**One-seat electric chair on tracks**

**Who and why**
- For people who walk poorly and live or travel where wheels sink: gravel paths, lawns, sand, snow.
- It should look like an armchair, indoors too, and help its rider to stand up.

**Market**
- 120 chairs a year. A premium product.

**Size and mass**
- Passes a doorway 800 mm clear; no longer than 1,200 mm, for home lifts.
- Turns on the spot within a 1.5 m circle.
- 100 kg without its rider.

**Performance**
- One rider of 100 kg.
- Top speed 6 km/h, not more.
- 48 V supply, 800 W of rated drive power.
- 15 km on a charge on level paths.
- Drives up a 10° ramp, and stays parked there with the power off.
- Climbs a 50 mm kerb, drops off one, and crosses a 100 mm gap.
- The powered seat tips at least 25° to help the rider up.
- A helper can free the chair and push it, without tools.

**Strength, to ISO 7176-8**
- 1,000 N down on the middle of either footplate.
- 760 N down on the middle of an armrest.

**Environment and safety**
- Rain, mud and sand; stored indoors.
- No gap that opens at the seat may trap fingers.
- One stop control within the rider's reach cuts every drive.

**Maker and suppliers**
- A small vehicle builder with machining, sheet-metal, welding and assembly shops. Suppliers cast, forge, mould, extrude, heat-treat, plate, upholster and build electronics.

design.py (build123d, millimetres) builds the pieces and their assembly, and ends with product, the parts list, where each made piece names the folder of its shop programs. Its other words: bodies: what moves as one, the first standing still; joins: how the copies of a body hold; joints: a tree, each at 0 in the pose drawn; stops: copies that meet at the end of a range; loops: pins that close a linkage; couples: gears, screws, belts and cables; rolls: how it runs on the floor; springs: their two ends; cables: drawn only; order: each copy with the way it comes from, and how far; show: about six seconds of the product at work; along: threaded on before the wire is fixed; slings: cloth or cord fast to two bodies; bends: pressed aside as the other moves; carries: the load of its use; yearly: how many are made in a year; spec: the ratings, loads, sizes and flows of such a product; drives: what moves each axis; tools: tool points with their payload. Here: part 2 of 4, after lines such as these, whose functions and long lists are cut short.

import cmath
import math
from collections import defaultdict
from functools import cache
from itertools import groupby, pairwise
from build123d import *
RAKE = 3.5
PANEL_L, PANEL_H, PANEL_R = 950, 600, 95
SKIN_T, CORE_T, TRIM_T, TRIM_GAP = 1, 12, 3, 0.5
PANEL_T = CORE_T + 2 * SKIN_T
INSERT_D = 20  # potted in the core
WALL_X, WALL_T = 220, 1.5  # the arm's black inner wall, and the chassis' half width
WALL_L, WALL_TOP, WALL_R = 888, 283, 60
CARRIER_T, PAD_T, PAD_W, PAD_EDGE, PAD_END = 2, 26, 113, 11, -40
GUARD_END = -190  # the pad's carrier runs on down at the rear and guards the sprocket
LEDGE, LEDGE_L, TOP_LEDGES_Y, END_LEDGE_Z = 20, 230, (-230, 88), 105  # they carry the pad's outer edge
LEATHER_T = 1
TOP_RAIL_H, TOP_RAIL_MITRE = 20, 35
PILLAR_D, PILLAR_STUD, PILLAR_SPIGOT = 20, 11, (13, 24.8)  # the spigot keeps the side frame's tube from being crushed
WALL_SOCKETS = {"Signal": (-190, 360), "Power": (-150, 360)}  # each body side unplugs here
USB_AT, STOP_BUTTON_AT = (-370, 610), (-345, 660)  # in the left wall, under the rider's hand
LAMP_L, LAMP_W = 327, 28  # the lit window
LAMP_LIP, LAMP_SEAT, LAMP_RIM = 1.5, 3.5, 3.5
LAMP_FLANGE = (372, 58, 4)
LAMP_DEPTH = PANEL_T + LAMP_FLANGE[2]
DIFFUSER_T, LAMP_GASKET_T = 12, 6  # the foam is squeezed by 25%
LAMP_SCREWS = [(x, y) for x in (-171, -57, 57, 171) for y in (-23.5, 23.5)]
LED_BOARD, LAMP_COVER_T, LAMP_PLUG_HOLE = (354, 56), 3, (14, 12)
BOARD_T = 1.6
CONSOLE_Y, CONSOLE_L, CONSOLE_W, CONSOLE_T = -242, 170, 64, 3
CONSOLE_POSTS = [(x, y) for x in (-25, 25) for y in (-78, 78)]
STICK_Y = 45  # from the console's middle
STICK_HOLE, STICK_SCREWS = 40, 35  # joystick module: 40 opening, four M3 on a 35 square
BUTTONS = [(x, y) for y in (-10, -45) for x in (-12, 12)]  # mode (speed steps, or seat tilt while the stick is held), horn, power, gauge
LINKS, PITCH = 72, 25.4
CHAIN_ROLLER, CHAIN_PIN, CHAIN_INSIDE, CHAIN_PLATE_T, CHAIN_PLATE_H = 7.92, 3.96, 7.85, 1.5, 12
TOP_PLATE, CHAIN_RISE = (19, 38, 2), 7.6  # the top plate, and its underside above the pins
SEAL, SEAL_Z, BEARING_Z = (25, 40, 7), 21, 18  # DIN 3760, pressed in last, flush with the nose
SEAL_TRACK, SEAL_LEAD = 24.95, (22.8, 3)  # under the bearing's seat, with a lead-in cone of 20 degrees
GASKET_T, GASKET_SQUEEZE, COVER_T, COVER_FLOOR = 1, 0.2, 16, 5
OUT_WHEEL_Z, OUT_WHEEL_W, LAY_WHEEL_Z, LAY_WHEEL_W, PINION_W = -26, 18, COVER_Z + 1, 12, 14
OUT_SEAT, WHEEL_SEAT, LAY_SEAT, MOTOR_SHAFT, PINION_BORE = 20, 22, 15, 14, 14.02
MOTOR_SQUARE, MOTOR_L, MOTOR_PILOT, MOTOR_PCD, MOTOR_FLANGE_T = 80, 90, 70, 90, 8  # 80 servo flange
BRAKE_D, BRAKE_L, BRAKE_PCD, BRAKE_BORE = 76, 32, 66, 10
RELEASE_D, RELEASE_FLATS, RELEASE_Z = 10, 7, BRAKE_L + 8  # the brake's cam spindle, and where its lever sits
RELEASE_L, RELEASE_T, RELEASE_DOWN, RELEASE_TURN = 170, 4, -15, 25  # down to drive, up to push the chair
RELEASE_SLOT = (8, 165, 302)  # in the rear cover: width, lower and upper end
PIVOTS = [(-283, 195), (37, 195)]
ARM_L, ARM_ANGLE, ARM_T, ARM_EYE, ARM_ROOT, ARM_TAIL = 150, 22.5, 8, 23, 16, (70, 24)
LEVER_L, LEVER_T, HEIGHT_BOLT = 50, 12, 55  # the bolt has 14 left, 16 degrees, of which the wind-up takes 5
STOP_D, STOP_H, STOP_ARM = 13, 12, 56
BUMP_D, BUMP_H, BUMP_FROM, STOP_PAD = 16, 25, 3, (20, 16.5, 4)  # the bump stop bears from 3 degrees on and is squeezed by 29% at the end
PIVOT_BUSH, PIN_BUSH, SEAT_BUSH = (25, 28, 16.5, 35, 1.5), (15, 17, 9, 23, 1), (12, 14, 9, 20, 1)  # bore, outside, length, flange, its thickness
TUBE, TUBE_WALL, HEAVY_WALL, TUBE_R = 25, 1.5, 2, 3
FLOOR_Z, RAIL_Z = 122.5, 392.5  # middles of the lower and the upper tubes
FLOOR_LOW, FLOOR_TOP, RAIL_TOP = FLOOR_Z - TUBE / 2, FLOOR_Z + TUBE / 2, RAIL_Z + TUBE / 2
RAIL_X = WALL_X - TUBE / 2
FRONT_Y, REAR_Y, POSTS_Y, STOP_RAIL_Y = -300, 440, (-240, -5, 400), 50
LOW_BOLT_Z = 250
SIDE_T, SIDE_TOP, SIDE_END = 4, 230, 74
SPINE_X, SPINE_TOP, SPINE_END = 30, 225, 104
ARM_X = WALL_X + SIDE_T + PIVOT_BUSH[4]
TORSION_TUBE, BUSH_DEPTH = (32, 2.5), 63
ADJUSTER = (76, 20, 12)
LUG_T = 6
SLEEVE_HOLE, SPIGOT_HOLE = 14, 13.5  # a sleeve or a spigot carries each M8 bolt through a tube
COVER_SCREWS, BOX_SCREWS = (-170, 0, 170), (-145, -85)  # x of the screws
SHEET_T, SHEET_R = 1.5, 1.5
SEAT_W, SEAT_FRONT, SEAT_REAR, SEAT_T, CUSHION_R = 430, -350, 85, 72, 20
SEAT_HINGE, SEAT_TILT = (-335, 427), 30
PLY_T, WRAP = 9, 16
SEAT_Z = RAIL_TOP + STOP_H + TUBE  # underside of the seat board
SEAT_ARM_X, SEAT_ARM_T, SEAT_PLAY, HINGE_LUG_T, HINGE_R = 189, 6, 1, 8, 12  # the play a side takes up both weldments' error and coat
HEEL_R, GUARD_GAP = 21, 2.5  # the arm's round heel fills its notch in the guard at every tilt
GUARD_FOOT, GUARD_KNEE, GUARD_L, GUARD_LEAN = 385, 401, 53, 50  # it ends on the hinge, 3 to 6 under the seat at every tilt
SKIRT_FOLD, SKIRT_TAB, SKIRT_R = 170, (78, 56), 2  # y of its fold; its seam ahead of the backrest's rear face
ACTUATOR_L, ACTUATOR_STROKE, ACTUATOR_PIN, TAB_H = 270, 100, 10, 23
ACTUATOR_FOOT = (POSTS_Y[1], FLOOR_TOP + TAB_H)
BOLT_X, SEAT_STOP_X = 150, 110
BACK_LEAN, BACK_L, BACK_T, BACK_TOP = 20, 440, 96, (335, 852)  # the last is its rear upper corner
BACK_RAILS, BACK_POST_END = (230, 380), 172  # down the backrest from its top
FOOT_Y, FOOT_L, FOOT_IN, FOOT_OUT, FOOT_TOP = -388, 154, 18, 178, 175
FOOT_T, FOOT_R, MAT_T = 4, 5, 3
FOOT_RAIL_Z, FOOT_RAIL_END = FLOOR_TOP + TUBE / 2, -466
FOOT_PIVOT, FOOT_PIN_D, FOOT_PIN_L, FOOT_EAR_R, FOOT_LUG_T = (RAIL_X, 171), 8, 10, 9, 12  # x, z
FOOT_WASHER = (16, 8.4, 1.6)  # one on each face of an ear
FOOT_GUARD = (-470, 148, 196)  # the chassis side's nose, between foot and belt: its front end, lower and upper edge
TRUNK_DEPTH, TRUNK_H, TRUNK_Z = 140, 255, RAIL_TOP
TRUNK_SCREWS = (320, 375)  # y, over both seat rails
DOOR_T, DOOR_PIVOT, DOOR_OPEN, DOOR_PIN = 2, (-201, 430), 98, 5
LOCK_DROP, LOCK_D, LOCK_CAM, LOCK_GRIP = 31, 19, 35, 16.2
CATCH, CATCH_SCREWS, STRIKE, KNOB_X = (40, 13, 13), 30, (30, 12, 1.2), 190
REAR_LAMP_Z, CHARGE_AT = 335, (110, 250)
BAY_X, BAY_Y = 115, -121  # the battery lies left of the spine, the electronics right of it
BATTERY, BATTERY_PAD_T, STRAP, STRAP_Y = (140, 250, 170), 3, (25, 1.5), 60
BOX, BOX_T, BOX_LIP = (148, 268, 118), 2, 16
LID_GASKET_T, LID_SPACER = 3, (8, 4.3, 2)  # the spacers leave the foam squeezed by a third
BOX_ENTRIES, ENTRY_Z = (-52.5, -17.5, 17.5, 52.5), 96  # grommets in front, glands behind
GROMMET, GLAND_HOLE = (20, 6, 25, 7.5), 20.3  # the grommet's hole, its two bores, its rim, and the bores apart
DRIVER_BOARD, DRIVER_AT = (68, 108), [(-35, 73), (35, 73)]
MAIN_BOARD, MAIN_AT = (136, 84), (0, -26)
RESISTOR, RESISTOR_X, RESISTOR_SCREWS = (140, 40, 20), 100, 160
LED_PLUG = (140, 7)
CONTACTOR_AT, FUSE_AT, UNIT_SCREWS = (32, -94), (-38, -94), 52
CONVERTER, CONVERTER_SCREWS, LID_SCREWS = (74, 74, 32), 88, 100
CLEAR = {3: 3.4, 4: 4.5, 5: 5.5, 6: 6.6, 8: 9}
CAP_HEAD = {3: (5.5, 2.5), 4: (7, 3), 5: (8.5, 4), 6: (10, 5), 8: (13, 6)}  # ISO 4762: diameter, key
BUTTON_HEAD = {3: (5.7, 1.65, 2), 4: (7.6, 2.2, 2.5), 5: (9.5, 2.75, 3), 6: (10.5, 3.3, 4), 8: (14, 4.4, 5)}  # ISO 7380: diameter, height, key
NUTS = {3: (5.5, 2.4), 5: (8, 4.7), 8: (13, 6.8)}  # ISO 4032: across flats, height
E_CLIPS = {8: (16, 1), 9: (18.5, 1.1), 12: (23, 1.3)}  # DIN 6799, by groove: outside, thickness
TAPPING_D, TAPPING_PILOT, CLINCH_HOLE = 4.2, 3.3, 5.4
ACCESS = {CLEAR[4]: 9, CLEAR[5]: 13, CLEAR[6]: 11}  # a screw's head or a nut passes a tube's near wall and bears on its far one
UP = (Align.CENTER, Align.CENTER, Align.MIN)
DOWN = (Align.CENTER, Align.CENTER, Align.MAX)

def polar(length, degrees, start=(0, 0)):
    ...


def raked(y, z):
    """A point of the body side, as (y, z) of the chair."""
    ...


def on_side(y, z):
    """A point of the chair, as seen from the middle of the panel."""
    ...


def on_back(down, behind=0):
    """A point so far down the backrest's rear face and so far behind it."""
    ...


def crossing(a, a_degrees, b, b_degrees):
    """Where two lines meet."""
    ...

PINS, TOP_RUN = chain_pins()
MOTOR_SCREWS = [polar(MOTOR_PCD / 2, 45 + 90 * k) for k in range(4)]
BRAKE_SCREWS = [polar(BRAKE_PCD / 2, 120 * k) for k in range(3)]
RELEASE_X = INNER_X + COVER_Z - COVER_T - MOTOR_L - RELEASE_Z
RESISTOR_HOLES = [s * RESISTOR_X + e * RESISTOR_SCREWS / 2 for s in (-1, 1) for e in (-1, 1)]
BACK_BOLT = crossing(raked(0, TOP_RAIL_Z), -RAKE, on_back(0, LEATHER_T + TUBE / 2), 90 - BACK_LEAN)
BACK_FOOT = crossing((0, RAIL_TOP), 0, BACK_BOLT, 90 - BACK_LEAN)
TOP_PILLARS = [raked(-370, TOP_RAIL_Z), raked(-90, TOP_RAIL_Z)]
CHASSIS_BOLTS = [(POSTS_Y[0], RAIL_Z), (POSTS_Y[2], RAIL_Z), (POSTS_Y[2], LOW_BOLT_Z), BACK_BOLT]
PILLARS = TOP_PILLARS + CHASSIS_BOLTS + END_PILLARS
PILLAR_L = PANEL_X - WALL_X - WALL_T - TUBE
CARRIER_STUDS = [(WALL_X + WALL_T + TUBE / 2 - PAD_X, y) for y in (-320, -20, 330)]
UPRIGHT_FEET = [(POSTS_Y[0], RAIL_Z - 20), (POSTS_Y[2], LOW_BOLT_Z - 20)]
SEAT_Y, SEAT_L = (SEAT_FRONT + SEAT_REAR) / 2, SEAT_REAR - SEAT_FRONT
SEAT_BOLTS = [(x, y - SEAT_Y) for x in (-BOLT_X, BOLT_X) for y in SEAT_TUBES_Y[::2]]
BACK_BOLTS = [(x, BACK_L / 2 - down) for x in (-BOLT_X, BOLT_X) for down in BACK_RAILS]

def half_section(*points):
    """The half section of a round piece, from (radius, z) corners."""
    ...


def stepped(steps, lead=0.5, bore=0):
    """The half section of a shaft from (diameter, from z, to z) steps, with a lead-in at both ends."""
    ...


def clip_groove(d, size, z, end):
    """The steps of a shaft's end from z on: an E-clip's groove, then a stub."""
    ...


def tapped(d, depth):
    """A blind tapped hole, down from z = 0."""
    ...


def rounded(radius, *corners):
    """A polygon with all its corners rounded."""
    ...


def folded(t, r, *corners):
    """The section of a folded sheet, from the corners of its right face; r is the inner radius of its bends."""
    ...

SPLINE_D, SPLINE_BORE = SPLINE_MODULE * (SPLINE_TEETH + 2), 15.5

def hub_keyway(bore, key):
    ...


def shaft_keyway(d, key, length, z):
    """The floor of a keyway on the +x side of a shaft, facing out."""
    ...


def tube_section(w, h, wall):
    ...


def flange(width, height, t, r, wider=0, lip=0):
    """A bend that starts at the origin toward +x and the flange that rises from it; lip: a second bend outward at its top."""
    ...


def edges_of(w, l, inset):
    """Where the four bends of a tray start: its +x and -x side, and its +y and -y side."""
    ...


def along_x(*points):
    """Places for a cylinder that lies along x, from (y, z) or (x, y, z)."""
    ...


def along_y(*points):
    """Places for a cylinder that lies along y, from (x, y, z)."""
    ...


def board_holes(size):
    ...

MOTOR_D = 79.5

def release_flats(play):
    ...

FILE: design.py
# ======== Chassis: square tubes lie along z, with their bolt holes along x
def square_tube(length, holes_x=(), holes_y=(), sunk=(), section=(TUBE, TUBE, TUBE_WALL)):
    """holes: (diameter, z, ...) through both walls; sunk: the same along y, opened on the -y side for the screw's head."""
    with BuildPart() as tube:
        extrude(tube_section(*section), length / 2, both=True)
        for d, *heights in holes_x:
            with along_x(*((0, z) for z in heights)):
                Cylinder(d / 2, 2 * TUBE, mode=Mode.SUBTRACT)
        for d, *heights in [*holes_y, *sunk]:
            with along_y(*((0, 0, z) for z in heights)):
                Cylinder(d / 2, 2 * TUBE, mode=Mode.SUBTRACT)
        for d, *heights in sunk:
            with along_y(*((0, 0, z) for z in heights)):
                Cylinder(ACCESS[d] / 2, TUBE, align=UP, mode=Mode.SUBTRACT)
    return tube.part


def mitred(tube, z, degrees, keep):
    with BuildPart() as part:
        add(tube)
        split(bisect_by=Plane((0, 0, z), z_dir=(0, -math.sin(math.radians(degrees)), math.cos(math.radians(degrees)))), keep=keep)
    return part.part


HEAVY_TUBE = (TUBE, TUBE, HEAVY_WALL)
POST_Z, POST_L = (FLOOR_Z + RAIL_Z) / 2, RAIL_Z - FLOOR_Z - TUBE
RAIL_Y, CROSS_L = (FRONT_Y + REAR_Y) / 2, 2 * (WALL_X - TUBE)
FOOT_RAIL_L = POSTS_Y[0] - TUBE / 2 - FOOT_RAIL_END
BACK_POST_L = math.dist(BACK_FOOT, on_back(BACK_POST_END, LEATHER_T + TUBE / 2))


def make_floor_tube():
    return square_tube(2 * WALL_X, holes_y=[(TAPPING_PILOT, *COVER_SCREWS, *RESISTOR_HOLES)], sunk=[(CLEAR[4], *BOX_SCREWS)])


def make_post():
    return square_tube(POST_L, [(SLEEVE_HOLE, LOW_BOLT_Z - POST_Z)])


def make_seat_rail():
    return square_tube(REAR_Y - FRONT_Y, [(SLEEVE_HOLE, POSTS_Y[0] - RAIL_Y, POSTS_Y[2] - RAIL_Y)], sunk=[(CLEAR[4], *(y - RAIL_Y for y in TRUNK_SCREWS))], section=HEAVY_TUBE)


def make_cross_rail():
    return square_tube(CROSS_L, [(TAPPING_PILOT, *COVER_SCREWS)])


def make_stop_rail():
    return square_tube(CROSS_L, holes_y=[(4, -SEAT_STOP_X, SEAT_STOP_X), (12.5, 0)], section=HEAVY_TUBE)  # M4 seat stops, seat sensor


def make_back_rail():
    return square_tube(CROSS_L, sunk=[(CLEAR[6], -BOLT_X, BOLT_X)])


def make_back_post():
    return mitred(square_tube(2 * BACK_POST_L, [(SLEEVE_HOLE, math.dist(BACK_FOOT, BACK_BOLT))]), 0, BACK_LEAN, Keep.TOP)


def make_foot_rail():
    return square_tube(FOOT_RAIL_L, section=HEAVY_TUBE)


def make_bolt_sleeve():
    with BuildPart() as sleeve:
        revolve(stepped([(SLEEVE_HOLE - 0.2, 0, TUBE)], 0.3), Axis.Z)
        Hole(CLEAR[8] / 2)
    return sleeve.part


def make_chassis_side():
    front, low, high = FOOT_GUARD
    heel = FOOT_Y + FOOT_L / 2 + 5
    with BuildPart() as side:
        with BuildSketch():
            add(rounded(4, (front, low), (heel, low), (FRONT_Y, FLOOR_LOW), (SIDE_END, FLOOR_LOW), (SIDE_END, SIDE_TOP), (-312, SIDE_TOP), (-345, high), (front, high)))
            add(rounded(12, (-218, 132), (-55, 132), (-55, 210), (-218, 210)), mode=Mode.SUBTRACT)
            with Locations(*PIVOTS):
                Circle(TORSION_TUBE[0] / 2 + 0.15, mode=Mode.SUBTRACT)
        extrude(amount=SIDE_T)
    return side.part


def make_spine_plate():
    with BuildPart() as spine:
        with BuildSketch():
            add(rounded(4, (FRONT_Y + 1, 175), (-262, FLOOR_TOP), (20, FLOOR_TOP), (SPINE_END, 195), (SPINE_END, SPINE_TOP), (FRONT_Y + 1, SPINE_TOP)))
            add(rounded(12, (-205, 155), (-45, 155), (-45, 205), (-205, 205)), mode=Mode.SUBTRACT)
            with Locations(*PIVOTS):
                Circle(SPLINE_D / 2 + 0.15, mode=Mode.SUBTRACT)
            with Locations(ACTUATOR_FOOT):
                Circle(11, mode=Mode.SUBTRACT)  # way in for the actuator's pin
        extrude(amount=SIDE_T)
    return spine.part


TORSION_TUBE_L = WALL_X - SPINE_X


def make_torsion_tube():
    outside, inside, seat = TORSION_TUBE[0] / 2, TORSION_TUBE[0] / 2 - TORSION_TUBE[1], PIVOT_BUSH[1] / 2
    with BuildPart() as tube:
        revolve(half_section((inside, -TORSION_TUBE_L), (outside, -TORSION_TUBE_L), (outside, 0), (seat + 0.5, 0), (seat, -0.5), (seat, -BUSH_DEPTH), (inside, -BUSH_DEPTH)), Axis.Z)
    return tube.part


STOP_LUG, BUMP_LUG = (18, 14, LUG_T), (22, 18, 8)
STOP_OUT, BUMP_OUT = (ARM_X + x - WALL_X - SIDE_T for x in (ARM_T / 2 + 1.5, BUMP_D / 2))  # each stop's axis from the chassis side


def stop_lug(size, out, thread):
    with BuildPart() as lug:
        with BuildSketch() as outline:
            Rectangle(*size[:2], align=(Align.CENTER, Align.MIN))
            fillet(outline.vertices().group_by(Axis.Y)[-1], 3)
        extrude(amount=-size[2])
        with Locations((0, out)):
            Hole(thread / 2)
    return lug.part


def make_stop_lug():
    return stop_lug(STOP_LUG, STOP_OUT, 4)


def make_bump_lug():
    return stop_lug(BUMP_LUG, BUMP_OUT, 6)


def make_adjuster_block():
    with BuildPart() as block:
        Box(*ADJUSTER, align=UP)
        with GridLocations(2 * SPINE_X - LEVER_T, 0, 2, 1):
            Hole(8 / 2)  # M8 ride-height screws
    return block.part


def make_hinge_lug():
    y, z = SEAT_HINGE
    with BuildPart() as lug:
        with BuildSketch():
            add(rounded(2, (y, z - HINGE_R), (y + 24, z - HINGE_R - 1), (FRONT_Y, RAIL_TOP), (FRONT_Y + 50, RAIL_TOP), (FRONT_Y + 50, RAIL_TOP + 8), (y, z + HINGE_R)))
            with Locations(SEAT_HINGE):
                Circle(HINGE_R)
                Circle(SEAT_BUSH[1] / 2, mode=Mode.SUBTRACT)
        extrude(amount=HINGE_LUG_T)
    return lug.part


def make_actuator_tab():
    with BuildPart() as tab:
        with BuildSketch():
            with Locations((0, TAB_H)):
                Circle(10)
            Rectangle(20, TAB_H, align=(Align.CENTER, Align.MIN))
            with Locations((0, TAB_H)):
                Circle(ACTUATOR_PIN / 2 + 0.1, mode=Mode.SUBTRACT)
        extrude(amount=LUG_T / 2, both=True)
    return tab.part


def make_foot_lug():
    with BuildPart() as lug:
        with BuildSketch():
            Circle(FOOT_EAR_R)
            Rectangle(2 * FOOT_EAR_R, FOOT_PIVOT[1] - FOOT_RAIL_Z - TUBE / 2, align=(Align.CENTER, Align.MAX))
            Circle(6 / 2, mode=Mode.SUBTRACT)  # M6
        extrude(amount=-FOOT_LUG_T)
    return lug.part


def make_battery_tray():
    w, l, inset = BATTERY[0] + 5, BATTERY[1] + 6, SHEET_T + SHEET_R
    sides, ends = edges_of(w, l, inset)
    with BuildPart() as tray:
        Box(w - 2 * inset, l - 2 * inset, SHEET_T, align=UP)
        with Locations(*sides):
            add(flange(l - 2 * inset, 22, SHEET_T, SHEET_R))
        with Locations(*ends):
            add(flange(w - 2 * inset, 22, SHEET_T, SHEET_R))
        with GridLocations(0, 90, 1, 3):
            Hole(20)  # drains
    return tray.part


def make_battery_pad():
    with BuildPart() as pad:
        with BuildSketch():
            RectangleRounded(BATTERY[0] - 4, BATTERY[1] - 4, 5)
            RectangleRounded(BATTERY[0] - 50, BATTERY[1] - 50, 5, mode=Mode.SUBTRACT)
        extrude(amount=BATTERY_PAD_T)
    return pad.part


def end_cover(w, under):
    """A face from the floor tubes up to the rails, y up and z inward, with a flange that runs in under the chassis."""
    inset, low = SHEET_T + SHEET_R, FLOOR_LOW - SHEET_T
    with BuildPart() as cover:
        with Locations((0, low + inset)):
            Box(w, RAIL_TOP - low - inset, SHEET_T, align=(Align.CENTER, Align.MIN, Align.MIN))
        with Locations(Location((0, low + inset, 0), (0, 0, -90))):
            add(flange(w, under + SHEET_T + TUBE / 2, SHEET_T, SHEET_R))
        with Locations(*((x, RAIL_Z) for x in COVER_SCREWS)):
            Hole(CLEAR[4] / 2)
        with along_y(*((x, low, under + SHEET_T) for x in COVER_SCREWS)):
            Cylinder(CLEAR[4] / 2, 4 * SHEET_T, mode=Mode.SUBTRACT)
    return cover.part


def make_front_cover():
    return end_cover(CROSS_L - 2, POSTS_Y[0] - FRONT_Y)  # it drops out between the foot rails


def make_rear_cover():
    with BuildPart() as cover:
        add(end_cover(2 * WALL_X - 2, REAR_Y - POSTS_Y[2]))
        extrude(Pos(0, REAR_LAMP_Z) * lamp_slot(LAMP_SEAT + LAMP_RIM + 0.25), SHEET_T, mode=Mode.SUBTRACT)
        with Locations(CHARGE_AT):
            Hole(20.2 / 2)  # GX20 socket
        width, low, high = RELEASE_SLOT
        with BuildSketch(), Locations(*((s * (RELEASE_X - RELEASE_T / 2), (low + high) / 2) for s in (1, -1))):
            SlotOverall(high - low, width, rotation=90)  # the brakes' release levers come through
        extrude(amount=SHEET_T, mode=Mode.SUBTRACT)
    return cover.part


# ======== Body sides
def panel_sheet(t, hole):
    with BuildPart() as sheet:
        with BuildSketch():
            RectangleRounded(PANEL_L - 2 * TRIM_T, PANEL_H - 2 * TRIM_T, PANEL_R - TRIM_T)
            add(lamp_slot(LAMP_SEAT + LAMP_RIM + 0.25), rotation=90, mode=Mode.SUBTRACT)
            if hole:
                with Locations(*(on_side(*at) for at in PILLARS)):
                    Circle(hole / 2, mode=Mode.SUBTRACT)
        extrude(amount=t)
    return sheet.part


def make_outer_skin():
    return panel_sheet(SKIN_T, 0)


def make_inner_skin():
    return panel_sheet(SKIN_T, CLEAR[8])


def make_edge_trim():
    with BuildPart() as trim:
        with BuildSketch():
            RectangleRounded(PANEL_L, PANEL_H, PANEL_R)
            RectangleRounded(PANEL_L - 2 * TRIM_T, PANEL_H - 2 * TRIM_T, PANEL_R - TRIM_T, mode=Mode.SUBTRACT)
            with Locations((0, -PANEL_H / 2)):
                Rectangle(TRIM_GAP, 4 * TRIM_T, mode=Mode.SUBTRACT)  # its ends butt underneath
        extrude(amount=PANEL_T)
    return trim.part


def make_panel_insert():
    with BuildPart() as insert:
        revolve(stepped([(INSERT_D, 0, CORE_T)], 0.4), Axis.Z)
        Hole(8 / 2)  # M8
    return insert.part


def make_panel_pillar():
    with BuildPart() as pillar:
        revolve(stepped([(PILLAR_SPIGOT[0], -PILLAR_L - PILLAR_SPIGOT[1], -PILLAR_L), (PILLAR_D, -PILLAR_L, 0), (6.2, 0, 2.5), (8, 2.5, PILLAR_STUD)], 0.5), Axis.Z)
        with Locations(Location((0, 0, -PILLAR_L - PILLAR_SPIGOT[1]), (180, 0, 0))):
            add(tapped(8, 21), mode=Mode.SUBTRACT)
    return pillar.part


def make_pad_ledge():
    return square_tube(LEDGE_L, section=(LEDGE, LEDGE, TUBE_WALL))


def lamp_slot(more):
    with BuildSketch() as sketch:
        SlotOverall(LAMP_L + 2 * more, LAMP_W + 2 * more)
    return sketch.sketch


def make_lamp_frame():
    """Its face lies on z = 0, flush with the panel."""
    with BuildPart() as frame:
        extrude(lamp_slot(LAMP_SEAT + LAMP_RIM), -PANEL_T)
        with BuildSketch(Plane.XY.offset(-PANEL_T)):
            RectangleRounded(*LAMP_FLANGE[:2], 8)
        extrude(amount=-LAMP_FLANGE[2])
        extrude(lamp_slot(0), -LAMP_LIP, mode=Mode.SUBTRACT)
        extrude(Pos(0, 0, -LAMP_LIP) * lamp_slot(LAMP_SEAT), -LAMP_DEPTH, mode=Mode.SUBTRACT)
        with Locations(*LAMP_SCREWS):
            Hole(3 / 2)  # M3
    return frame.part


def make_lamp_diffuser():
    with BuildPart() as diffuser:
        extrude(lamp_slot(LAMP_SEAT - 0.25), DIFFUSER_T)
    return diffuser.part


GASKET_EDGES = (-1.5, LAMP_SEAT - 0.25)  # from the window's edge


def make_lamp_gasket():
    with BuildPart() as gasket:
        with BuildSketch():
            add(lamp_slot(GASKET_EDGES[1]))
            add(lamp_slot(GASKET_EDGES[0]), mode=Mode.SUBTRACT)
        extrude(amount=LAMP_GASKET_T)
    return gasket.part


def bare_board(size, holes):
    with BuildPart() as board:
        with BuildSketch():
            RectangleRounded(*size, 2)
            with Locations(*holes):
                Circle(3.2 / 2, mode=Mode.SUBTRACT)
        extrude(amount=BOARD_T)
    return board.part


def make_led_board():
    return bare_board(LED_BOARD, LAMP_SCREWS)


def make_lamp_cover():
    """Bedded in silicone on the board's back, round its sealed plug."""
    with BuildPart() as cover:
        with BuildSketch():
            RectangleRounded(*LED_BOARD, 2)
            with Locations(*LAMP_SCREWS):
                Circle(CLEAR[3] / 2, mode=Mode.SUBTRACT)
            with Locations(LED_PLUG):
                RectangleRounded(*LAMP_PLUG_HOLE, 2, mode=Mode.SUBTRACT)
        extrude(amount=LAMP_COVER_T)
    return cover.part


def make_driver_board():
    return bare_board(DRIVER_BOARD, board_holes(DRIVER_BOARD))


def make_main_board():
    return bare_board(MAIN_BOARD, board_holes(MAIN_BOARD))


def inner_wall(left):
    low = FOOT_GUARD[2] + 1
    with BuildPart() as wall:
        with BuildSketch():
            with Locations(Location(raked(0, WALL_TOP), -RAKE)):
                RectangleRounded(WALL_L, 2 * WALL_TOP + 100, WALL_R, align=(Align.CENTER, Align.MAX))
            # The lower edge follows the chassis side and steps over the gearbox
            add(rounded(4, (-600, low), (-346, low), (-313, SIDE_TOP + 1), (SIDE_END + 6, SIDE_TOP + 1), (SIDE_END + 6, 348), (382, 348), (382, 185), (600, 185), (600, 0), (-600, 0)), mode=Mode.SUBTRACT)
            with Locations(*PILLARS):
                Circle(CLEAR[8] / 2, mode=Mode.SUBTRACT)
            with Locations(*WALL_SOCKETS.values()):
                Circle(16.2 / 2, mode=Mode.SUBTRACT)  # M12 sockets
            if left:
                with Locations(USB_AT, STOP_BUTTON_AT):
                    Circle(22.3 / 2, mode=Mode.SUBTRACT)  # IEC 60947-5-1, 22 mm
        extrude(amount=WALL_T)
    return wall.part


def make_left_wall():
    return inner_wall(True)


def make_right_wall():
    return inner_wall(False)


TOP_RAIL_L = WALL_L - 2 * WALL_R + TOP_RAIL_H * math.tan(math.radians(TOP_RAIL_MITRE))


def make_arm_rail():
    """Lies along z, with y up."""
    rail = square_tube(WALL_L, [(SPIGOT_HOLE, *(on_side(*at)[0] for at in (*TOP_PILLARS, BACK_BOLT)))], sunk=[(CLEAR[5], *(y for _, y in CARRIER_STUDS))], section=(TUBE, TOP_RAIL_H, HEAVY_WALL))
    return mitred(mitred(rail, TOP_RAIL_L / 2, -TOP_RAIL_MITRE, Keep.BOTTOM), -TOP_RAIL_L / 2, TOP_RAIL_MITRE, Keep.TOP)


def upright_length(foot):
    return crossing(raked(0, WALL_TOP - TOP_RAIL_H), -RAKE, foot, 90)[1] - foot[1]


def upright(foot):
    tube = square_tube(4 * upright_length(foot), [(SPIGOT_HOLE, *(z - foot[1] for y, z in CHASSIS_BOLTS if y == foot[0]))], section=HEAVY_TUBE)
    return mitred(mitred(tube, upright_length(foot), -RAKE, Keep.BOTTOM), 0, 0, Keep.TOP)


def make_front_upright():
    return upright(UPRIGHT_FEET[0])


def make_rear_upright():
    return upright(UPRIGHT_FEET[1])


def arch(low, high, front, rear):
    """The band that lies between low and high over the wall's top and down its ends to front and rear, across x."""
    with BuildSketch(Plane.YZ) as sketch:
        for more, mode in ((high, Mode.ADD), (low, Mode.SUBTRACT)):
            with Locations((0, WALL_TOP + more)):
                RectangleRounded(WALL_L + 2 * more, PANEL_H + more, WALL_R + more, align=(Align.CENTER, Align.MAX), mode=mode)
        with Locations((-WALL_L / 2, front), (WALL_L / 2, rear)):
            Rectangle(WALL_L, PANEL_H, align=(Align.CENTER, Align.MAX), mode=Mode.SUBTRACT)
    return sketch.sketch


def pad_carrier(hand):
    with BuildPart() as carrier:
        extrude(arch(0, CARRIER_T, PAD_END, GUARD_END), PAD_W / 2, both=True)
        with Locations(*((hand * x, y, WALL_TOP) for x, y in CARRIER_STUDS)):
            Cylinder(5 / 2, CARRIER_T, align=UP, mode=Mode.SUBTRACT)  # M5 clinch studs
        if hand < 0:
            with BuildSketch(Plane((0, CONSOLE_Y, WALL_TOP))):
                RectangleRounded(46, CONSOLE_L - 36, 6)
                with Locations(*CONSOLE_POSTS):
                    Circle(CLEAR[4] / 2)
            extrude(amount=CARRIER_T, mode=Mode.SUBTRACT)
    return carrier.part


def make_left_carrier():
    return pad_carrier(1)


def make_right_carrier():
    return pad_carrier(-1)


def console_well(more):
    with BuildSketch(Plane((0, CONSOLE_Y, WALL_TOP - 10))) as sketch:
        RectangleRounded(CONSOLE_W + 2 * more, CONSOLE_L + 2 * more, 6 + more)
    return sketch.sketch


@cache
def arm_pad(inset, console, end=PAD_END):
    """The padded band over an arm's top and ends, inset under its leather."""
    with BuildPart() as pad:
        extrude(arch(CARRIER_T + inset, CARRIER_T + PAD_T - inset, end, end), PAD_W / 2 - inset, both=True)
        fillet([e for e in pad.faces().filter_by(Axis.X).edges() if e.center().Z > end + 1], PAD_EDGE - inset)
        if console:
            extrude(console_well(inset), 2 * PAD_T, mode=Mode.SUBTRACT)
    return pad.part


def arm_leather(console):
    with BuildPart() as sleeve:
        add(arm_pad(0, console))
        add(arm_pad(LEATHER_T, console), mode=Mode.SUBTRACT)
    return sleeve.part


def make_arm_end_leather():
    with BuildPart() as end:
        with BuildSketch():
            RectangleRounded(PAD_W, PAD_T, PAD_EDGE)
        extrude(amount=-LEATHER_T)
    return end.part


def right_foam(keep):
    """The right arm's foam is in two lengths, which go into the sleeve from its ends and meet round the well."""
    with BuildPart() as foam:
        add(arm_pad(LEATHER_T, True))
        split(bisect_by=Plane((0, CONSOLE_Y, 0), z_dir=(0, 1, 0)), keep=keep)
    return foam.part


def make_left_arm_foam():
    return arm_pad(LEATHER_T, False)


def make_right_arm_foam():
    return right_foam(Keep.TOP)


def make_console_foam():
    return right_foam(Keep.BOTTOM)


def make_left_arm_leather():
    return arm_leather(False)


def make_right_arm_leather():
    return arm_leather(True)


def make_console_plate():
    with BuildPart() as plate:
        with BuildSketch():
            RectangleRounded(CONSOLE_W - 1, CONSOLE_L - 1, 5.5)
            with Locations(*CONSOLE_POSTS):
                Circle(CLEAR[4] / 2, mode=Mode.SUBTRACT)
            with Locations(*BUTTONS):
                Circle(16.2 / 2, mode=Mode.SUBTRACT)
            with Locations((0, STICK_Y)):
                Circle(STICK_HOLE / 2, mode=Mode.SUBTRACT)
                with GridLocations(STICK_SCREWS, STICK_SCREWS, 2, 2):
                    Circle(CLEAR[3] / 2, mode=Mode.SUBTRACT)
        extrude(amount=CONSOLE_T)
    return plate.part


# ======== Seat and backrest: a plywood board on z = 0, foam on it, leather drawn round both
SEAT_PIN_HOLE = SEAT_BUSH[0] + 0.02
HINGE_LUG_X = SEAT_ARM_X + SEAT_ARM_T + SEAT_PLAY + SEAT_BUSH[4]
SEAT_GRIP = HINGE_LUG_X + HINGE_LUG_T + 0.3 - SEAT_ARM_X


def make_seat_arm():
    y, z = SEAT_HINGE
    rear = STOP_RAIL_Y + TUBE / 2 + 4
    with BuildPart() as arm:
        with BuildSketch():
            with Locations(SEAT_HINGE):
                Circle(HEEL_R)
            with Locations((y, SEAT_Z - LEATHER_T)):
                Rectangle(3 * HEEL_R, HEEL_R, align=(Align.CENTER, Align.MIN), mode=Mode.SUBTRACT)
            add(rounded(2, (y, z - HINGE_R), (y + 60, z - HINGE_R - 3), (rear, z - HINGE_R - 3), (rear, SEAT_Z), (y + 12, SEAT_Z), (y, z + HINGE_R)))
            with Locations(SEAT_HINGE):
                Circle(SEAT_PIN_HOLE / 2, mode=Mode.SUBTRACT)
        extrude(amount=SEAT_ARM_T)
    return arm.part


def make_seat_tube():
    return square_tube(2 * SEAT_ARM_X, sunk=[(CLEAR[6], -BOLT_X, BOLT_X)], section=HEAVY_TUBE)


GUARD_Y = FRONT_Y - SHEET_T


def make_seat_guard():
    """Keeps fingers from under the seat's front; its foot lies on z = 0, with y up and z to the rear."""
    tip, hinge_at = polar(GUARD_L, -GUARD_LEAN, (GUARD_KNEE, 0)), (SEAT_HINGE[1], SEAT_HINGE[0] - GUARD_Y)
    section = folded(SHEET_T, SHEET_R, tip, (GUARD_KNEE, 0), (GUARD_FOOT, 0))
    notch = (SEAT_ARM_X - 4, SEAT_ARM_X + SEAT_GRIP + 4.5)
    with BuildPart() as guard:
        extrude(Plane.YZ * section, WALL_X - 2, both=True)
        for s in (1, -1):
            with Locations(Location((s * (WALL_X + CROSS_L / 2 - 1) / 2, *polar(6, -GUARD_LEAN, (GUARD_KNEE, 0))), (-GUARD_LEAN, 0, 0))):
                Box(WALL_X - CROSS_L / 2 + 1, GUARD_L, GUARD_L, align=(Align.CENTER, Align.MAX, Align.CENTER), mode=Mode.SUBTRACT)  # clears the rail's plug
            with Locations(Location((s * sum(notch) / 2, *hinge_at), (-GUARD_LEAN, 0, 0))):
                Box(notch[1] - notch[0], 2 * (HEEL_R + GUARD_GAP), HEEL_R, mode=Mode.SUBTRACT)
        with Locations(*((x, RAIL_Z) for x in COVER_SCREWS)):
            Hole(CLEAR[4] / 2, 2 * SHEET_T)
    return guard.part


def make_seat_skirt():
    """Shuts the wedge that opens behind the seat: 230 of it lie folded under the backrest, and full tilt draws out 205."""
    top, low, front = SEAT_Z - LEATHER_T, RAIL_TOP + 0.5, SEAT_REAR - WRAP
    under, seam = BACK_L + 9, BACK_L + LEATHER_T
    section = folded(LEATHER_T, SKIRT_R, (SEAT_REAR - 1, top), (front, top), (front, low), (SKIRT_FOLD, low), crossing((SKIRT_FOLD, 0), 90, on_back(under), -BACK_LEAN),
                     on_back(under, -SKIRT_TAB[0]), on_back(seam, -SKIRT_TAB[0]), on_back(seam, -SKIRT_TAB[1]))
    with BuildPart() as skirt:
        extrude(Plane.YZ * section, SEAT_W / 2, both=True)
    return skirt.part


def cushion_outline(length, inset):
    with BuildSketch() as sketch:
        RectangleRounded(SEAT_W - 2 * inset, length - 2 * inset, max(CUSHION_R + 4 - inset, 6))
    return sketch.sketch


def cushion(length, thickness, inset, low):
    with BuildPart() as block:
        extrude(Pos(0, 0, low) * cushion_outline(length, inset), thickness - inset - low)
        fillet(block.edges().group_by(Axis.Z)[-1], CUSHION_R - inset)
    return block.part


def cushion_board(length, bolts):
    with BuildPart() as board:
        extrude(cushion_outline(length, LEATHER_T), PLY_T)
        with Locations(*bolts):
            Hole(8 / 2)  # M6 tee nuts
        with GridLocations(120, 0, 2, 1):
            Hole(8)  # vents
    return board.part


def cushion_leather(length, thickness):
    with BuildPart() as cover:
        add(cushion(length, thickness, 0, -LEATHER_T))
        add(cushion(length, thickness, LEATHER_T, 0), mode=Mode.SUBTRACT)
        extrude(cushion_outline(length, WRAP), -LEATHER_T, mode=Mode.SUBTRACT)
    return cover.part


def make_seat_board():
    return cushion_board(SEAT_L, SEAT_BOLTS)


def make_seat_foam():
    return cushion(SEAT_L, SEAT_T, LEATHER_T, PLY_T)


def make_seat_leather():
    return cushion_leather(SEAT_L, SEAT_T)


def make_back_board():
    return cushion_board(BACK_L, BACK_BOLTS)


def make_back_foam():
    return cushion(BACK_L, BACK_T, LEATHER_T, PLY_T)


def make_back_leather():
    return cushion_leather(BACK_L, BACK_T)


# ======== Footplates: the origin is on the hinge pin, +x outboard
def make_footplate():
    inner, outer, top = FOOT_IN - FOOT_PIVOT[0], FOOT_OUT - FOOT_PIVOT[0], FOOT_TOP - FOOT_PIVOT[1]
    inset, heel, heel_z = FOOT_T + FOOT_R, -TUBE / 2, FLOOR_TOP + 2 - FOOT_PIVOT[1]
    under_bend, ear = top - inset - 1, outer + FOOT_T
    with BuildPart() as plate:
        with Locations(((inner + outer) / 2, 0, top)):
            Box(outer - inner, FOOT_L - 2 * inset, FOOT_T, align=DOWN)
        with Locations(*(Location(((inner + outer) / 2, s * (FOOT_L / 2 - inset), top), (180, 0, -90 * s)) for s in (1, -1))):
            add(flange(outer - inner, 22, FOOT_T, FOOT_R))
        for y in (FOOT_L / 2, FOOT_T - FOOT_L / 2):  # each flange runs on to an ear over the foot rail, and to a heel that bears on the rail's side
            with BuildSketch(Plane.XZ.offset(-y)):
                Polygon((-120, top - 22), (outer, heel_z), (heel, heel_z), (heel, -FOOT_EAR_R), (0, -FOOT_EAR_R), (0, FOOT_EAR_R), (heel, FOOT_EAR_R), (ear, 0), (ear, under_bend), (-120, under_bend), align=None)
                Circle(FOOT_EAR_R)
                Circle(FOOT_PIN_D / 2 + 0.15, mode=Mode.SUBTRACT)
            extrude(amount=FOOT_T)
    return plate.part


def make_foot_mat():
    with BuildPart() as mat:
        with BuildSketch():
            RectangleRounded(FOOT_OUT - FOOT_IN - 4, FOOT_L - 2 * (FOOT_T + FOOT_R), 6)
        extrude(amount=MAT_T)
    return mat.part


# ======== Trunk: its front wall lies on z = 0 and it opens toward +z; y is down
TRUNK_W, TRUNK_Y, TRUNK_MID = 2 * WALL_X - 1, REAR_Y - TRUNK_DEPTH, TRUNK_Z + TRUNK_H / 2
DOOR_H = TRUNK_H - 2 * SHEET_T - 2
CATCH_Y = REAR_Y - STRIKE[2]  # of its poles
CATCH_HOLES = [(e * CATCH_SCREWS / 2, CATCH[1] / 2 + 0.5) for e in (-1, 1)]

def make_trunk():
    w, inset = TRUNK_W, SHEET_T + SHEET_R
    sides, ends = edges_of(w, TRUNK_H, inset)
    with BuildPart() as trunk:
        Box(w - 2 * inset, TRUNK_H - 2 * inset, SHEET_T, align=UP)
        with Locations(*sides):
            add(flange(TRUNK_H - 2 * inset, TRUNK_DEPTH, SHEET_T, SHEET_R, SHEET_R - 0.3))
        with Locations(*ends):
            add(flange(w - 2 * inset, TRUNK_DEPTH, SHEET_T, SHEET_R, SHEET_R - 0.3))
        with along_y(*((s * RAIL_X, TRUNK_H / 2, y - TRUNK_Y) for y in TRUNK_SCREWS for s in (-1, 1))):
            Cylinder(CLINCH_HOLE / 2, 4 * SHEET_T, mode=Mode.SUBTRACT)
        with along_y((DOOR_PIVOT[0], 0, DOOR_PIVOT[1] - TRUNK_Y)):
            Cylinder(DOOR_PIN / 2, TRUNK_H, mode=Mode.SUBTRACT)
        with along_x(*((w / 2, y, CATCH_Y - TRUNK_Y - back) for y, back in CATCH_HOLES)):
            Cylinder(3 / 2, 4 * SHEET_T, mode=Mode.SUBTRACT)  # clinch studs for the door's catch
        with Locations((7, -TRUNK_H / 2, TRUNK_DEPTH + DOOR_T - LOCK_GRIP - 1)):
            Box(36, 4 * SHEET_T, 4, mode=Mode.SUBTRACT)  # the lock's cam swings into this
    return trunk.part


def make_trunk_door():
    """Its outer face lies on z = 0, its flanges reach in along +z; y is up."""
    hinge_edge, inset = DOOR_PIVOT[0] - 10, 2 * DOOR_T
    width = WALL_X - 6 - hinge_edge
    with BuildPart() as door:
        with Locations((hinge_edge, 0)):
            Box(WALL_X - 0.5 - hinge_edge, DOOR_H - 2 * inset, DOOR_T, align=(Align.MIN, Align.CENTER, Align.MIN))
        with Locations(*(Location((hinge_edge + width / 2, s * (DOOR_H / 2 - inset), 0), (0, 0, 90 * s)) for s in (1, -1))):
            add(flange(width, 12, DOOR_T, DOOR_T))
        with Locations(*((hinge_edge + 12, s * (DOOR_H - DOOR_T) / 2, inset) for s in (1, -1))):
            Box(24, DOOR_T, 18, align=UP)
        with along_y((DOOR_PIVOT[0], 0, REAR_Y + DOOR_T - DOOR_PIVOT[1])):
            Cylinder(DOOR_PIN / 2 + 0.15, TRUNK_H, mode=Mode.SUBTRACT)
        with Locations((0, TRUNK_H / 2 - LOCK_DROP)):
            Hole(LOCK_D / 2 + 0.15)
        with Locations((KNOB_X, 0)):
            Hole(CLEAR[5] / 2)
    return door.part


# ======== Electronics box
BOARD_POSTS = [(x + u, y + v) for size, places in ((DRIVER_BOARD, DRIVER_AT), (MAIN_BOARD, [MAIN_AT])) for x, y in places for u, v in board_holes(size)]
UNIT_HOLES = [(x + s * UNIT_SCREWS / 2, y) for x, y in (CONTACTOR_AT, FUSE_AT) for s in (-1, 1)]
BOX_HOLES = [(x + BAY_X, y - BAY_Y) for x in BOX_SCREWS for y in POSTS_Y[:2]]
LID_HOLES = [(s * LID_SCREWS / 2, e * (BOX[1] / 2 + BOX_LIP - 7)) for s in (-1, 1) for e in (-1, 1)]
CONVERTER_HOLES = [(0, e * CONVERTER_SCREWS / 2) for e in (-1, 1)]


def make_electronics_box():
    """Floor and both ends; the two sides are welded on, tight all round."""
    (w, l, h), inset = BOX, 2 * BOX_T
    with BuildPart() as box:
        Box(w - 2 * BOX_T, l - 2 * inset, BOX_T, align=UP)
        with Locations(*edges_of(w, l, inset)[1]):
            add(flange(w - 2 * BOX_T, h, BOX_T, BOX_T, lip=BOX_LIP))
        for d, places in ((4.2, BOARD_POSTS), (CLINCH_HOLE, UNIT_HOLES + LID_HOLES + BOX_HOLES)):
            with Locations(*places):
                Hole(d / 2)
        for y, d in ((-l / 2, GROMMET[0]), (l / 2, GLAND_HOLE)):
            with along_y(*((x, y, ENTRY_Z) for x in BOX_ENTRIES)):
                Cylinder(d / 2, 4 * BOX_T, mode=Mode.SUBTRACT)
    return box.part


def make_box_side():
    (_, l, h), ear = BOX, 8
    half = [(l / 2, 0), (l / 2, h - 2 * ear), (l / 2 + BOX_LIP, h - ear), (l / 2 + BOX_LIP, h)]
    with BuildPart() as side:
        extrude(rounded(2, *half, *((-y, z) for y, z in reversed(half))), BOX_T)
    return side.part


def make_lid_gasket():
    with BuildPart() as gasket:
        with BuildSketch():
            RectangleRounded(BOX[0] + 2, BOX[1] + 2 * BOX_LIP, 2)
            RectangleRounded(BOX[0] - 16, BOX[1] - 8, 4, mode=Mode.SUBTRACT)
            with Locations(*LID_HOLES):
                Circle(LID_SPACER[0] / 2, mode=Mode.SUBTRACT)
        extrude(amount=LID_GASKET_T)
    return gasket.part


def make_electronics_lid():
    w, l, inset = BOX[0] + 2 * SHEET_T + 5, BOX[1] + 2 * BOX_LIP, SHEET_T + SHEET_R
    with BuildPart() as lid:
        Box(w - 2 * inset, l, SHEET_T, align=UP)
        with Locations(*edges_of(w, l, inset)[0]):
            add(flange(l, 12, SHEET_T, SHEET_R))
        with Locations(*LID_HOLES):
            Hole(CLEAR[4] / 2)
        with Locations(*CONVERTER_HOLES):
            Hole(CLINCH_HOLE / 2)
    return lid.part


# ======== Bought parts, drawn simply to their catalogue sizes
def ring(outside, inside, height, z=0):
    with BuildPart() as part:
        revolve(half_section((inside / 2, z), (outside / 2, z), (outside / 2, z + height), (inside / 2, z + height)), Axis.Z)
    return part.part


def hexagon(across):
    with BuildSketch() as sketch:
        RegularPolygon(across / 2, 6, major_radius=False)
    return sketch.sketch


def screw(head, d, length, key):
    """head: its half section from the shank out and up to the axis."""
    with BuildPart() as part:
        revolve(half_section((0, -length), (d / 2 - 0.4, -length), (d / 2, 0.4 - length), (d / 2, 0), *head, (0, head[-1][1])), Axis.Z)
        extrude(Pos(0, 0, head[-1][1]) * hexagon(key), -0.55 * head[-1][1], mode=Mode.SUBTRACT)
    return part.part


def cap_screw(d, length):
    r = CAP_HEAD[d][0] / 2
    return screw([(r, 0), (r, 0.9 * d), (r - 0.1 * d, d)], d, length, CAP_HEAD[d][1])


def button_screw(d, length):
    across, height, key = BUTTON_HEAD[d]
    return screw([(across / 2, 0), (across / 2, 0.2 * height), (0.38 * across, 0.7 * height), (0.62 * key, height)], d, length, key)


def flanged_screw(d, length):
    """ISO 7380-2."""
    across, height, key = BUTTON_HEAD[d]
    return screw([(1.1 * d, 0), (1.1 * d, 0.3 * height), (across / 2, 0.3 * height), (0.38 * across, 0.75 * height), (0.62 * key, height)], d, length, key)


def make_shoulder_screw():
    """ISO 7379; the shoulder's end lies on z = 0."""
    with BuildPart() as part:
        revolve(stepped([(6, -11, -2.6), (4.6, -2.6, 0), (FOOT_PIN_D, 0, FOOT_PIN_L), (13, FOOT_PIN_L, FOOT_PIN_L + 5.5)]), Axis.Z)
        extrude(Pos(0, 0, FOOT_PIN_L + 5.5) * hexagon(4), -3.3, mode=Mode.SUBTRACT)
    return part.part


SPRING_STACK = FOOT_PIN_L - FOOT_T - 2 * FOOT_WASHER[2]


def make_disc_springs():
    inner, outer, t, step = 4.1, 8, 0.6, (SPRING_STACK + 0.2) / 4
    with BuildPart() as stack:
        for k in range(4):
            wide, narrow = (k * step, (k + 1) * step - t)[::1 - 2 * (k % 2)]
            revolve(half_section((inner, narrow), (outer, wide), (outer, wide + t + 0.01), (inner, narrow + t + 0.01)), Axis.Z)
    return stack.part


def hexagon_bolt(d, length, across, height):
    with BuildPart() as part:
        extrude(hexagon(across), height)
        revolve(stepped([(d, -length, 1)]), Axis.Z)
    return part.part


def tapping_screw(length):
    with BuildPart() as part:
        revolve(half_section((0, -length), (0.4, -length), (TAPPING_D / 2, 3.4 - length), (TAPPING_D / 2, 0), (4, 0), (4, 2), (2.6, 3.5), (0, 3.5)), Axis.Z)
        with Locations((0, 0, 3.5)), PolarLocations(0, 2, angular_range=180):
            Box(4.4, 0.9, 2, align=DOWN, mode=Mode.SUBTRACT)
    return part.part


def nut(d, across, height):
    with BuildPart() as part:
        extrude(hexagon(across), height)
        Hole(d / 2)
    return part.part


def e_clip(groove):
    outside, thickness = E_CLIPS[groove]
    with BuildPart() as clip:
        with BuildSketch():
            Circle(outside / 2)
            Circle(groove / 2, mode=Mode.SUBTRACT)
            Rectangle(outside, 0.85 * groove, align=(Align.MIN, Align.CENTER), mode=Mode.SUBTRACT)
        extrude(amount=thickness)
    return clip.part


def grooved_pin(d, grip, groove):
    """A headed pin for an E-clip: the head lies under z = 0."""
    with BuildPart() as pin:
        revolve(stepped([(d + 6, -3, 0), (d, 0, grip), *clip_groove(d, groove, grip, grip + 3.5)]), Axis.Z)
    return pin.part


def parallel_key(width, length):
    with BuildPart() as key:
        with BuildSketch():
            SlotOverall(length, width)
        extrude(amount=width)
    return key.part


def inner_ring(bearing):
    return ring(bearing[3], bearing[0], bearing[2])


def outer_ring(bearing):
    return ring(bearing[1], bearing[3] + 0.6, bearing[2])


def flanged_bush(size):
    bore, outside, length, rim, t = size
    with BuildPart() as bush:
        revolve(half_section((bore / 2, t - length), (outside / 2, t - length), (outside / 2, 0), (rim / 2, 0), (rim / 2, t), (bore / 2, t)), Axis.Z)
    return bush.part


def make_shaft_seal():
    (_, outside, w), r = SEAL, SEAL_TRACK / 2
    with BuildPart() as seal:  # the open side faces the grease at z = 0
        revolve(half_section((outside / 2, 0), (outside / 2, w), (r + 1.5, w), (r + 1.4, 5), (r, 2.5), (r, 1.8), (r + 1.6, 0.4), (r + 2.6, 1), (r + 2.2, 5), (outside / 2 - 2, 5), (outside / 2 - 2, 0)), Axis.Z)
    return seal.part


def make_rubber_stop():
    with BuildPart() as stop:
        revolve(half_section((0, -6), (2, -6), (2, 0), (STOP_D / 2, 0), (STOP_D / 2, STOP_H - 4), (STOP_D / 2 - 2, STOP_H), (0, STOP_H)), Axis.Z)
    return stop.part


def make_bump_stop():
    with BuildPart() as stop:
        revolve(half_section((0, -8), (3, -8), (3, 0), (BUMP_D / 2, 0), (BUMP_D / 2, BUMP_H - 2), (BUMP_D / 2 - 1, BUMP_H), (0, BUMP_H)), Axis.Z)
    return stop.part


def chain_link(inner):
    """One link along x, its top plate toward -y."""
    gap = CHAIN_INSIDE / 2 + (0 if inner else CHAIN_PLATE_T + 0.15)
    with BuildPart() as link:
        for z in (gap, -gap - CHAIN_PLATE_T):
            with BuildSketch(Plane.XY.offset(z)):
                SlotCenterToCenter(PITCH, CHAIN_PLATE_H)
                Rectangle(TOP_PLATE[0] - 6, CHAIN_RISE, align=(Align.CENTER, Align.MAX))
            extrude(amount=CHAIN_PLATE_T)
        with Locations(Location((0, -CHAIN_RISE, 0), (90, 0, 0))):
            Box(*TOP_PLATE, align=UP)
            Cylinder(CLEAR[4] / 2, TOP_PLATE[2], align=UP, mode=Mode.SUBTRACT)
        with GridLocations(PITCH, 0, 2, 1):
            if inner:
                Cylinder(CHAIN_ROLLER / 2, CHAIN_INSIDE)
                Hole(CHAIN_PIN / 2 + 0.06)
            else:
                Cylinder(CHAIN_PIN / 2, 2 * (gap + CHAIN_PLATE_T))  # riveted flush, so that the plates bear in the wheels' grooves
    return link.part.solid()


LINK_PLACES = [Location((((p + q) / 2).real, ((p + q) / 2).imag, 0), (0, 0, math.degrees(cmath.phase(q - p)))) for p, q in pairwise(PINS + PINS[:1])]


def make_track_chain():
    links = [chain_link(False), chain_link(True)]
    return Part(Compound([links[k % 2].moved(place) for k, place in enumerate(LINK_PLACES)]).wrapped)


ROTOR_D, MOTOR_SOCKET, SOCKET_D, MOTOR_PLUG_L = 44, (-58, -62), 23, 48
MOTOR_KEY, BRAKE_KEY = (12, COVER_T + 7), (10, -MOTOR_L - 7)  # length, z
BRAKE_DISC, BRAKE_HUB = 5.5, (18, 14)
MOTOR_TIP = COVER_T + PINION_W - 0.5


def make_motor_case():
    with BuildPart() as case:
        with BuildSketch():
            RectangleRounded(MOTOR_SQUARE, MOTOR_SQUARE, 8)
            with Locations(*MOTOR_SCREWS):
                Circle(CLEAR[5] / 2, mode=Mode.SUBTRACT)
        extrude(amount=-MOTOR_FLANGE_T)
        Cylinder(MOTOR_D / 2, MOTOR_L, align=DOWN)
        Cylinder(MOTOR_PILOT / 2, 3, align=UP)
        with along_x((MOTOR_SOCKET[0], 0, MOTOR_SOCKET[1])):
            Cylinder(SOCKET_D / 2, 24, align=UP)  # one socket for phases, sensors and brake
        Hole(17.2 / 2)
        with Locations((0, 0, -MOTOR_L / 2)):
            Cylinder(ROTOR_D / 2 + 0.5, MOTOR_L - 34, mode=Mode.SUBTRACT)
        with Locations(*((x, y, -MOTOR_L) for x, y in BRAKE_SCREWS)):
            Cylinder(4 / 2, 9, align=UP, mode=Mode.SUBTRACT)
    return case.part


def make_motor_rotor():
    low, high = 17.2 - MOTOR_L, -17.2
    with BuildPart() as rotor:
        revolve(stepped([(BRAKE_BORE, -MOTOR_L - BRAKE_HUB[1], -MOTOR_L), (17, -MOTOR_L, low), (ROTOR_D, low, high), (17, high, COVER_T), (MOTOR_SHAFT, COVER_T, MOTOR_TIP)]), Axis.Z)
        extrude(shaft_keyway(MOTOR_SHAFT, 5, *MOTOR_KEY), 5, mode=Mode.SUBTRACT)
        extrude(shaft_keyway(BRAKE_BORE, 3, *BRAKE_KEY), 3, mode=Mode.SUBTRACT)
        with Locations((0, 0, MOTOR_TIP)):
            Cylinder(5 / 2, 12, align=DOWN, mode=Mode.SUBTRACT)
    return rotor.part


def make_brake_body():
    with BuildPart() as body:
        with Locations((0, 0, BRAKE_DISC)):
            Cylinder(BRAKE_D / 2, BRAKE_L - BRAKE_DISC, align=UP)
            Cylinder(BRAKE_HUB[0] / 2 + 0.5, BRAKE_HUB[1], align=UP, mode=Mode.SUBTRACT)
        with Locations(*BRAKE_SCREWS):
            Cylinder(3.5, BRAKE_DISC, align=UP)
            Hole(4.3 / 2)
        with Locations((0, 0, BRAKE_L)):
            Cylinder(RELEASE_D / 2 + 0.05, 10, align=DOWN, mode=Mode.SUBTRACT)
    return body.part


RELEASE_TIP = RELEASE_Z + RELEASE_T - 0.2


def make_brake_release():
    with BuildPart() as spindle:
        revolve(stepped([(RELEASE_D, BRAKE_L - 10, BRAKE_L), (16, BRAKE_L, RELEASE_Z)]), Axis.Z)
        extrude(Pos(0, 0, RELEASE_Z) * release_flats(0), RELEASE_TIP - RELEASE_Z)
        with Locations((0, 0, RELEASE_TIP)):
            Cylinder(4 / 2, 10, align=DOWN, mode=Mode.SUBTRACT)
    return spindle.part


def make_motor_plug():
    """Its ring screws over the motor's socket, whose end lies on z = 0."""
    with BuildPart() as plug:
        revolve(stepped([(28, -8, 14), (25, 14, MOTOR_PLUG_L)]), Axis.Z)
        Cylinder(SOCKET_D / 2, 8, align=DOWN, mode=Mode.SUBTRACT)
    return plug.part


def make_brake_disc():
    with BuildPart() as disc:
        revolve(stepped([(56, 0, BRAKE_DISC), (BRAKE_HUB[0], BRAKE_DISC, BRAKE_HUB[1])], 0.3, BRAKE_BORE), Axis.Z)
        extrude(hub_keyway(BRAKE_BORE, 3), BRAKE_HUB[1], mode=Mode.SUBTRACT)
    return disc.part


ACTUATOR_EYE, ACTUATOR_ROD, ACTUATOR_MOTOR, ACTUATOR_GEAR = 28, 25, 46, (18, 63)


def make_actuator_housing():
    low, high = ACTUATOR_GEAR
    with BuildPart() as housing:
        with BuildSketch(Plane.XY.offset(low)):
            with Locations((-ACTUATOR_MOTOR / 2, 0)):
                SlotCenterToCenter(ACTUATOR_MOTOR, ACTUATOR_MOTOR + 6)
        extrude(amount=high - low)
        fillet(housing.edges().group_by(Axis.Z)[0] + housing.edges().group_by(Axis.Z)[-1], 2.5)
        Box(ACTUATOR_EYE, ACTUATOR_EYE, low, align=UP)
        with along_y((0, 0, 0)):
            Cylinder(ACTUATOR_EYE / 2, ACTUATOR_EYE)
            Cylinder(ACTUATOR_PIN / 2 + 0.1, ACTUATOR_EYE, mode=Mode.SUBTRACT)
        Box(2 * ACTUATOR_EYE, LUG_T + 0.2, ACTUATOR_EYE + 2, mode=Mode.SUBTRACT)
        revolve(stepped([(38, high - 1, ACTUATOR_L - 36), (41, ACTUATOR_L - 36, ACTUATOR_L - 22)]), Axis.Z)
        with Locations((0, 0, high)):
            Cylinder(ACTUATOR_ROD / 2 + 0.15, ACTUATOR_L, align=UP, mode=Mode.SUBTRACT)
        with Locations((-ACTUATOR_MOTOR, 0, high)):
            Cylinder(ACTUATOR_MOTOR / 2 - 2, 92, align=UP)
    return housing.part


def make_actuator_rod():
    with BuildPart() as rod:
        revolve(stepped([(ACTUATOR_ROD, ACTUATOR_GEAR[1], ACTUATOR_L + ACTUATOR_ROD / 2)], 2), Axis.Z)
        with along_y((0, 0, ACTUATOR_L)):
            Cylinder(ACTUATOR_ROD / 2 - 1, ACTUATOR_EYE)
            Cylinder(ACTUATOR_PIN / 2 + 0.1, ACTUATOR_EYE, mode=Mode.SUBTRACT)
        with Locations((0, 0, ACTUATOR_L)):
            Box(2 * ACTUATOR_ROD, LUG_T + 0.2, ACTUATOR_ROD + 1, mode=Mode.SUBTRACT)
    return rod.part


def make_honeycomb_core():
    return panel_sheet(CORE_T, INSERT_D + 0.4)


def make_tee_nut():
    with BuildPart() as part:
        revolve(half_section((3, -7.7), (4, -7.7), (4, 0), (9.5, 0), (9.5, 1.3), (3, 1.3)), Axis.Z)
    return part.part


BATTERY_PLUGS, PLUG_H = [(x, 28 - BATTERY[1] / 2) for x in (-30, 30)], 16  # keyed, for load and charge


def make_battery():
    with BuildPart() as pack:
        Box(*BATTERY, align=UP)
        fillet(pack.edges().filter_by(Axis.Z) + pack.edges().group_by(Axis.Z)[-1], 4)
        with Locations(*((x, y, BATTERY[2]) for x, y in BATTERY_PLUGS)):
            Box(37, 36, PLUG_H, align=UP)
    return pack.part


def make_battery_strap():
    top, tray, pack, t = SHEET_T + BATTERY_PAD_T + BATTERY[2], BATTERY[0] / 2 + 2.5, BATTERY[0] / 2, STRAP[1]
    with BuildPart() as strap:
        with BuildSketch(Plane.XZ):
            for more, mode in ((t, Mode.ADD), (0, Mode.SUBTRACT)):
                side = [(tray + more, -more), (tray + more, 22), (pack + more, top + more)]
                Polygon(*side, *((-x, z) for x, z in reversed(side)), align=None, mode=mode)
        extrude(amount=STRAP[0] / 2, both=True)
        with Locations((0, 0, top + t)):
            Box(44, STRAP[0] + 6, 8, align=UP)  # cam buckle
    return strap.part


def eared(screws, width):
    with BuildSketch() as sketch:
        SlotCenterToCenter(screws, width)
        with GridLocations(screws, 0, 2, 1):
            Circle(CLEAR[4] / 2, mode=Mode.SUBTRACT)
    return sketch.sketch


EAR_T, CONTACTOR_H, FUSE_H = 3, 60, 26


def make_contactor():
    with BuildPart() as unit:
        extrude(eared(UNIT_SCREWS, 12), EAR_T)
        Cylinder(20, CONTACTOR_H - 8, align=UP)
        with Locations((-9, 0, CONTACTOR_H), (9, 0, CONTACTOR_H)):
            Cylinder(4.5, 8, align=DOWN)
    return unit.part


def make_fuse_holder():
    with BuildPart() as unit:
        extrude(eared(UNIT_SCREWS, 12), EAR_T)
        Box(40, 30, FUSE_H, align=UP)
        fillet(unit.edges().group_by(Axis.Z)[-1], 3)
    return unit.part


def make_converter():
    with BuildPart() as unit:
        extrude(Rot(0, 0, 90) * eared(CONVERTER_SCREWS, 14), EAR_T)
        Box(*CONVERTER, align=UP)
        with Locations((0, 0, CONVERTER[2])), GridLocations(8, 0, 8, 1):
            Box(5, CONVERTER[1], 8, align=DOWN, mode=Mode.SUBTRACT)
    return unit.part


def make_box_grommet():
    """The wall lies from z = 0 down; the tapered lip snaps out behind it, and each bore seals on one lead."""
    hole, bore, outside, apart = GROMMET
    with BuildPart() as part:
        Cylinder(outside / 2, 2, align=UP)
        fillet(part.edges().sort_by(Axis.Z)[-1], 0.8)
        Cylinder(hole / 2, BOX_T, align=DOWN)
        with Locations((0, 0, -BOX_T)):
            Cone(hole / 2 - 0.5, hole / 2 + 0.7, 3, align=DOWN)
        with GridLocations(apart, 0, 2, 1):
            Hole(bore / 2)
    return part.part


def make_braking_resistor():
    with BuildPart() as unit:
        extrude(eared(RESISTOR_SCREWS, 14), EAR_T)
        Box(*RESISTOR, align=UP)
        fillet(unit.edges().filter_by(Axis.X).group_by(Axis.Z)[-1], 3)
    return unit.part


def slab(length, width, t):
    with BuildPart() as part:
        Box(length, width, t, align=UP)
    return part.part


def make_cable_gland():
    """Its hexagon sits on z = 0; the sealing insert is left out."""
    with BuildPart() as gland:
        revolve(stepped([(20, -7, 0), (20.5, 0, 15), (23, 15, 24)], 0.7), Axis.Z)
        extrude(hexagon(24), 5.8)
        extrude(Pos(0, 0, 6.8) * hexagon(24), 8.5)
        Hole(13.8 / 2)
    return gland.part


def make_clinch_nut():
    with BuildPart() as part:
        revolve(half_section((2, -0.9), (CLINCH_HOLE / 2, -0.9), (CLINCH_HOLE / 2, 0), (3.95, 0), (3.95, 2), (2, 2)), Axis.Z)
    return part.part


def lock_nut(d):
    across, height = NUTS[d]
    with BuildPart() as part:
        add(nut(d, across, height))
        add(ring(across - 0.5, d, 1.5, height))
    return part.part


def tube_plug(wall):
    """The tube's end lies on z = 0; four ribs grip its inside."""
    outline = lambda inset, z: Pos(0, 0, z) * RectangleRounded(TUBE - 2 * inset, TUBE - 2 * inset, max(TUBE_R - inset, 0.5), mode=Mode.PRIVATE)
    head, sleeve, hollow, ribs = outline(0, 0), outline(wall + 1.2, 0), outline(wall + 2.8, 0), [outline(wall, -3 * k) for k in (1, 2, 3, 4)]
    with BuildPart() as plug:
        extrude(head, 4)
        fillet(plug.faces().sort_by(Axis.Z)[-1].edges(), 1.6)
        extrude(sleeve, -13)
        for rib in ribs:
            extrude(rib, 0.9)
        extrude(hollow, -13, mode=Mode.SUBTRACT)
    return plug.part


def panel_unit(*steps, well=None):
    """A round switch or socket whose collar sits on z = 0; well: diameter and depth of the hollow in its face."""
    with BuildPart() as unit:
        revolve(stepped(steps), Axis.Z)
        if well:
            with Locations((0, 0, steps[-1][2])):
                Cylinder(well[0] / 2, well[1], align=DOWN, mode=Mode.SUBTRACT)
    return unit.part


def make_usb_socket():
    with BuildPart() as unit:
        add(panel_unit((22, -32, 0), (27, 0, 3)))
        with Locations((0, 0, 3)):
            Box(12.5, 5.1, 10, align=DOWN, mode=Mode.SUBTRACT)  # USB type A
    return unit.part
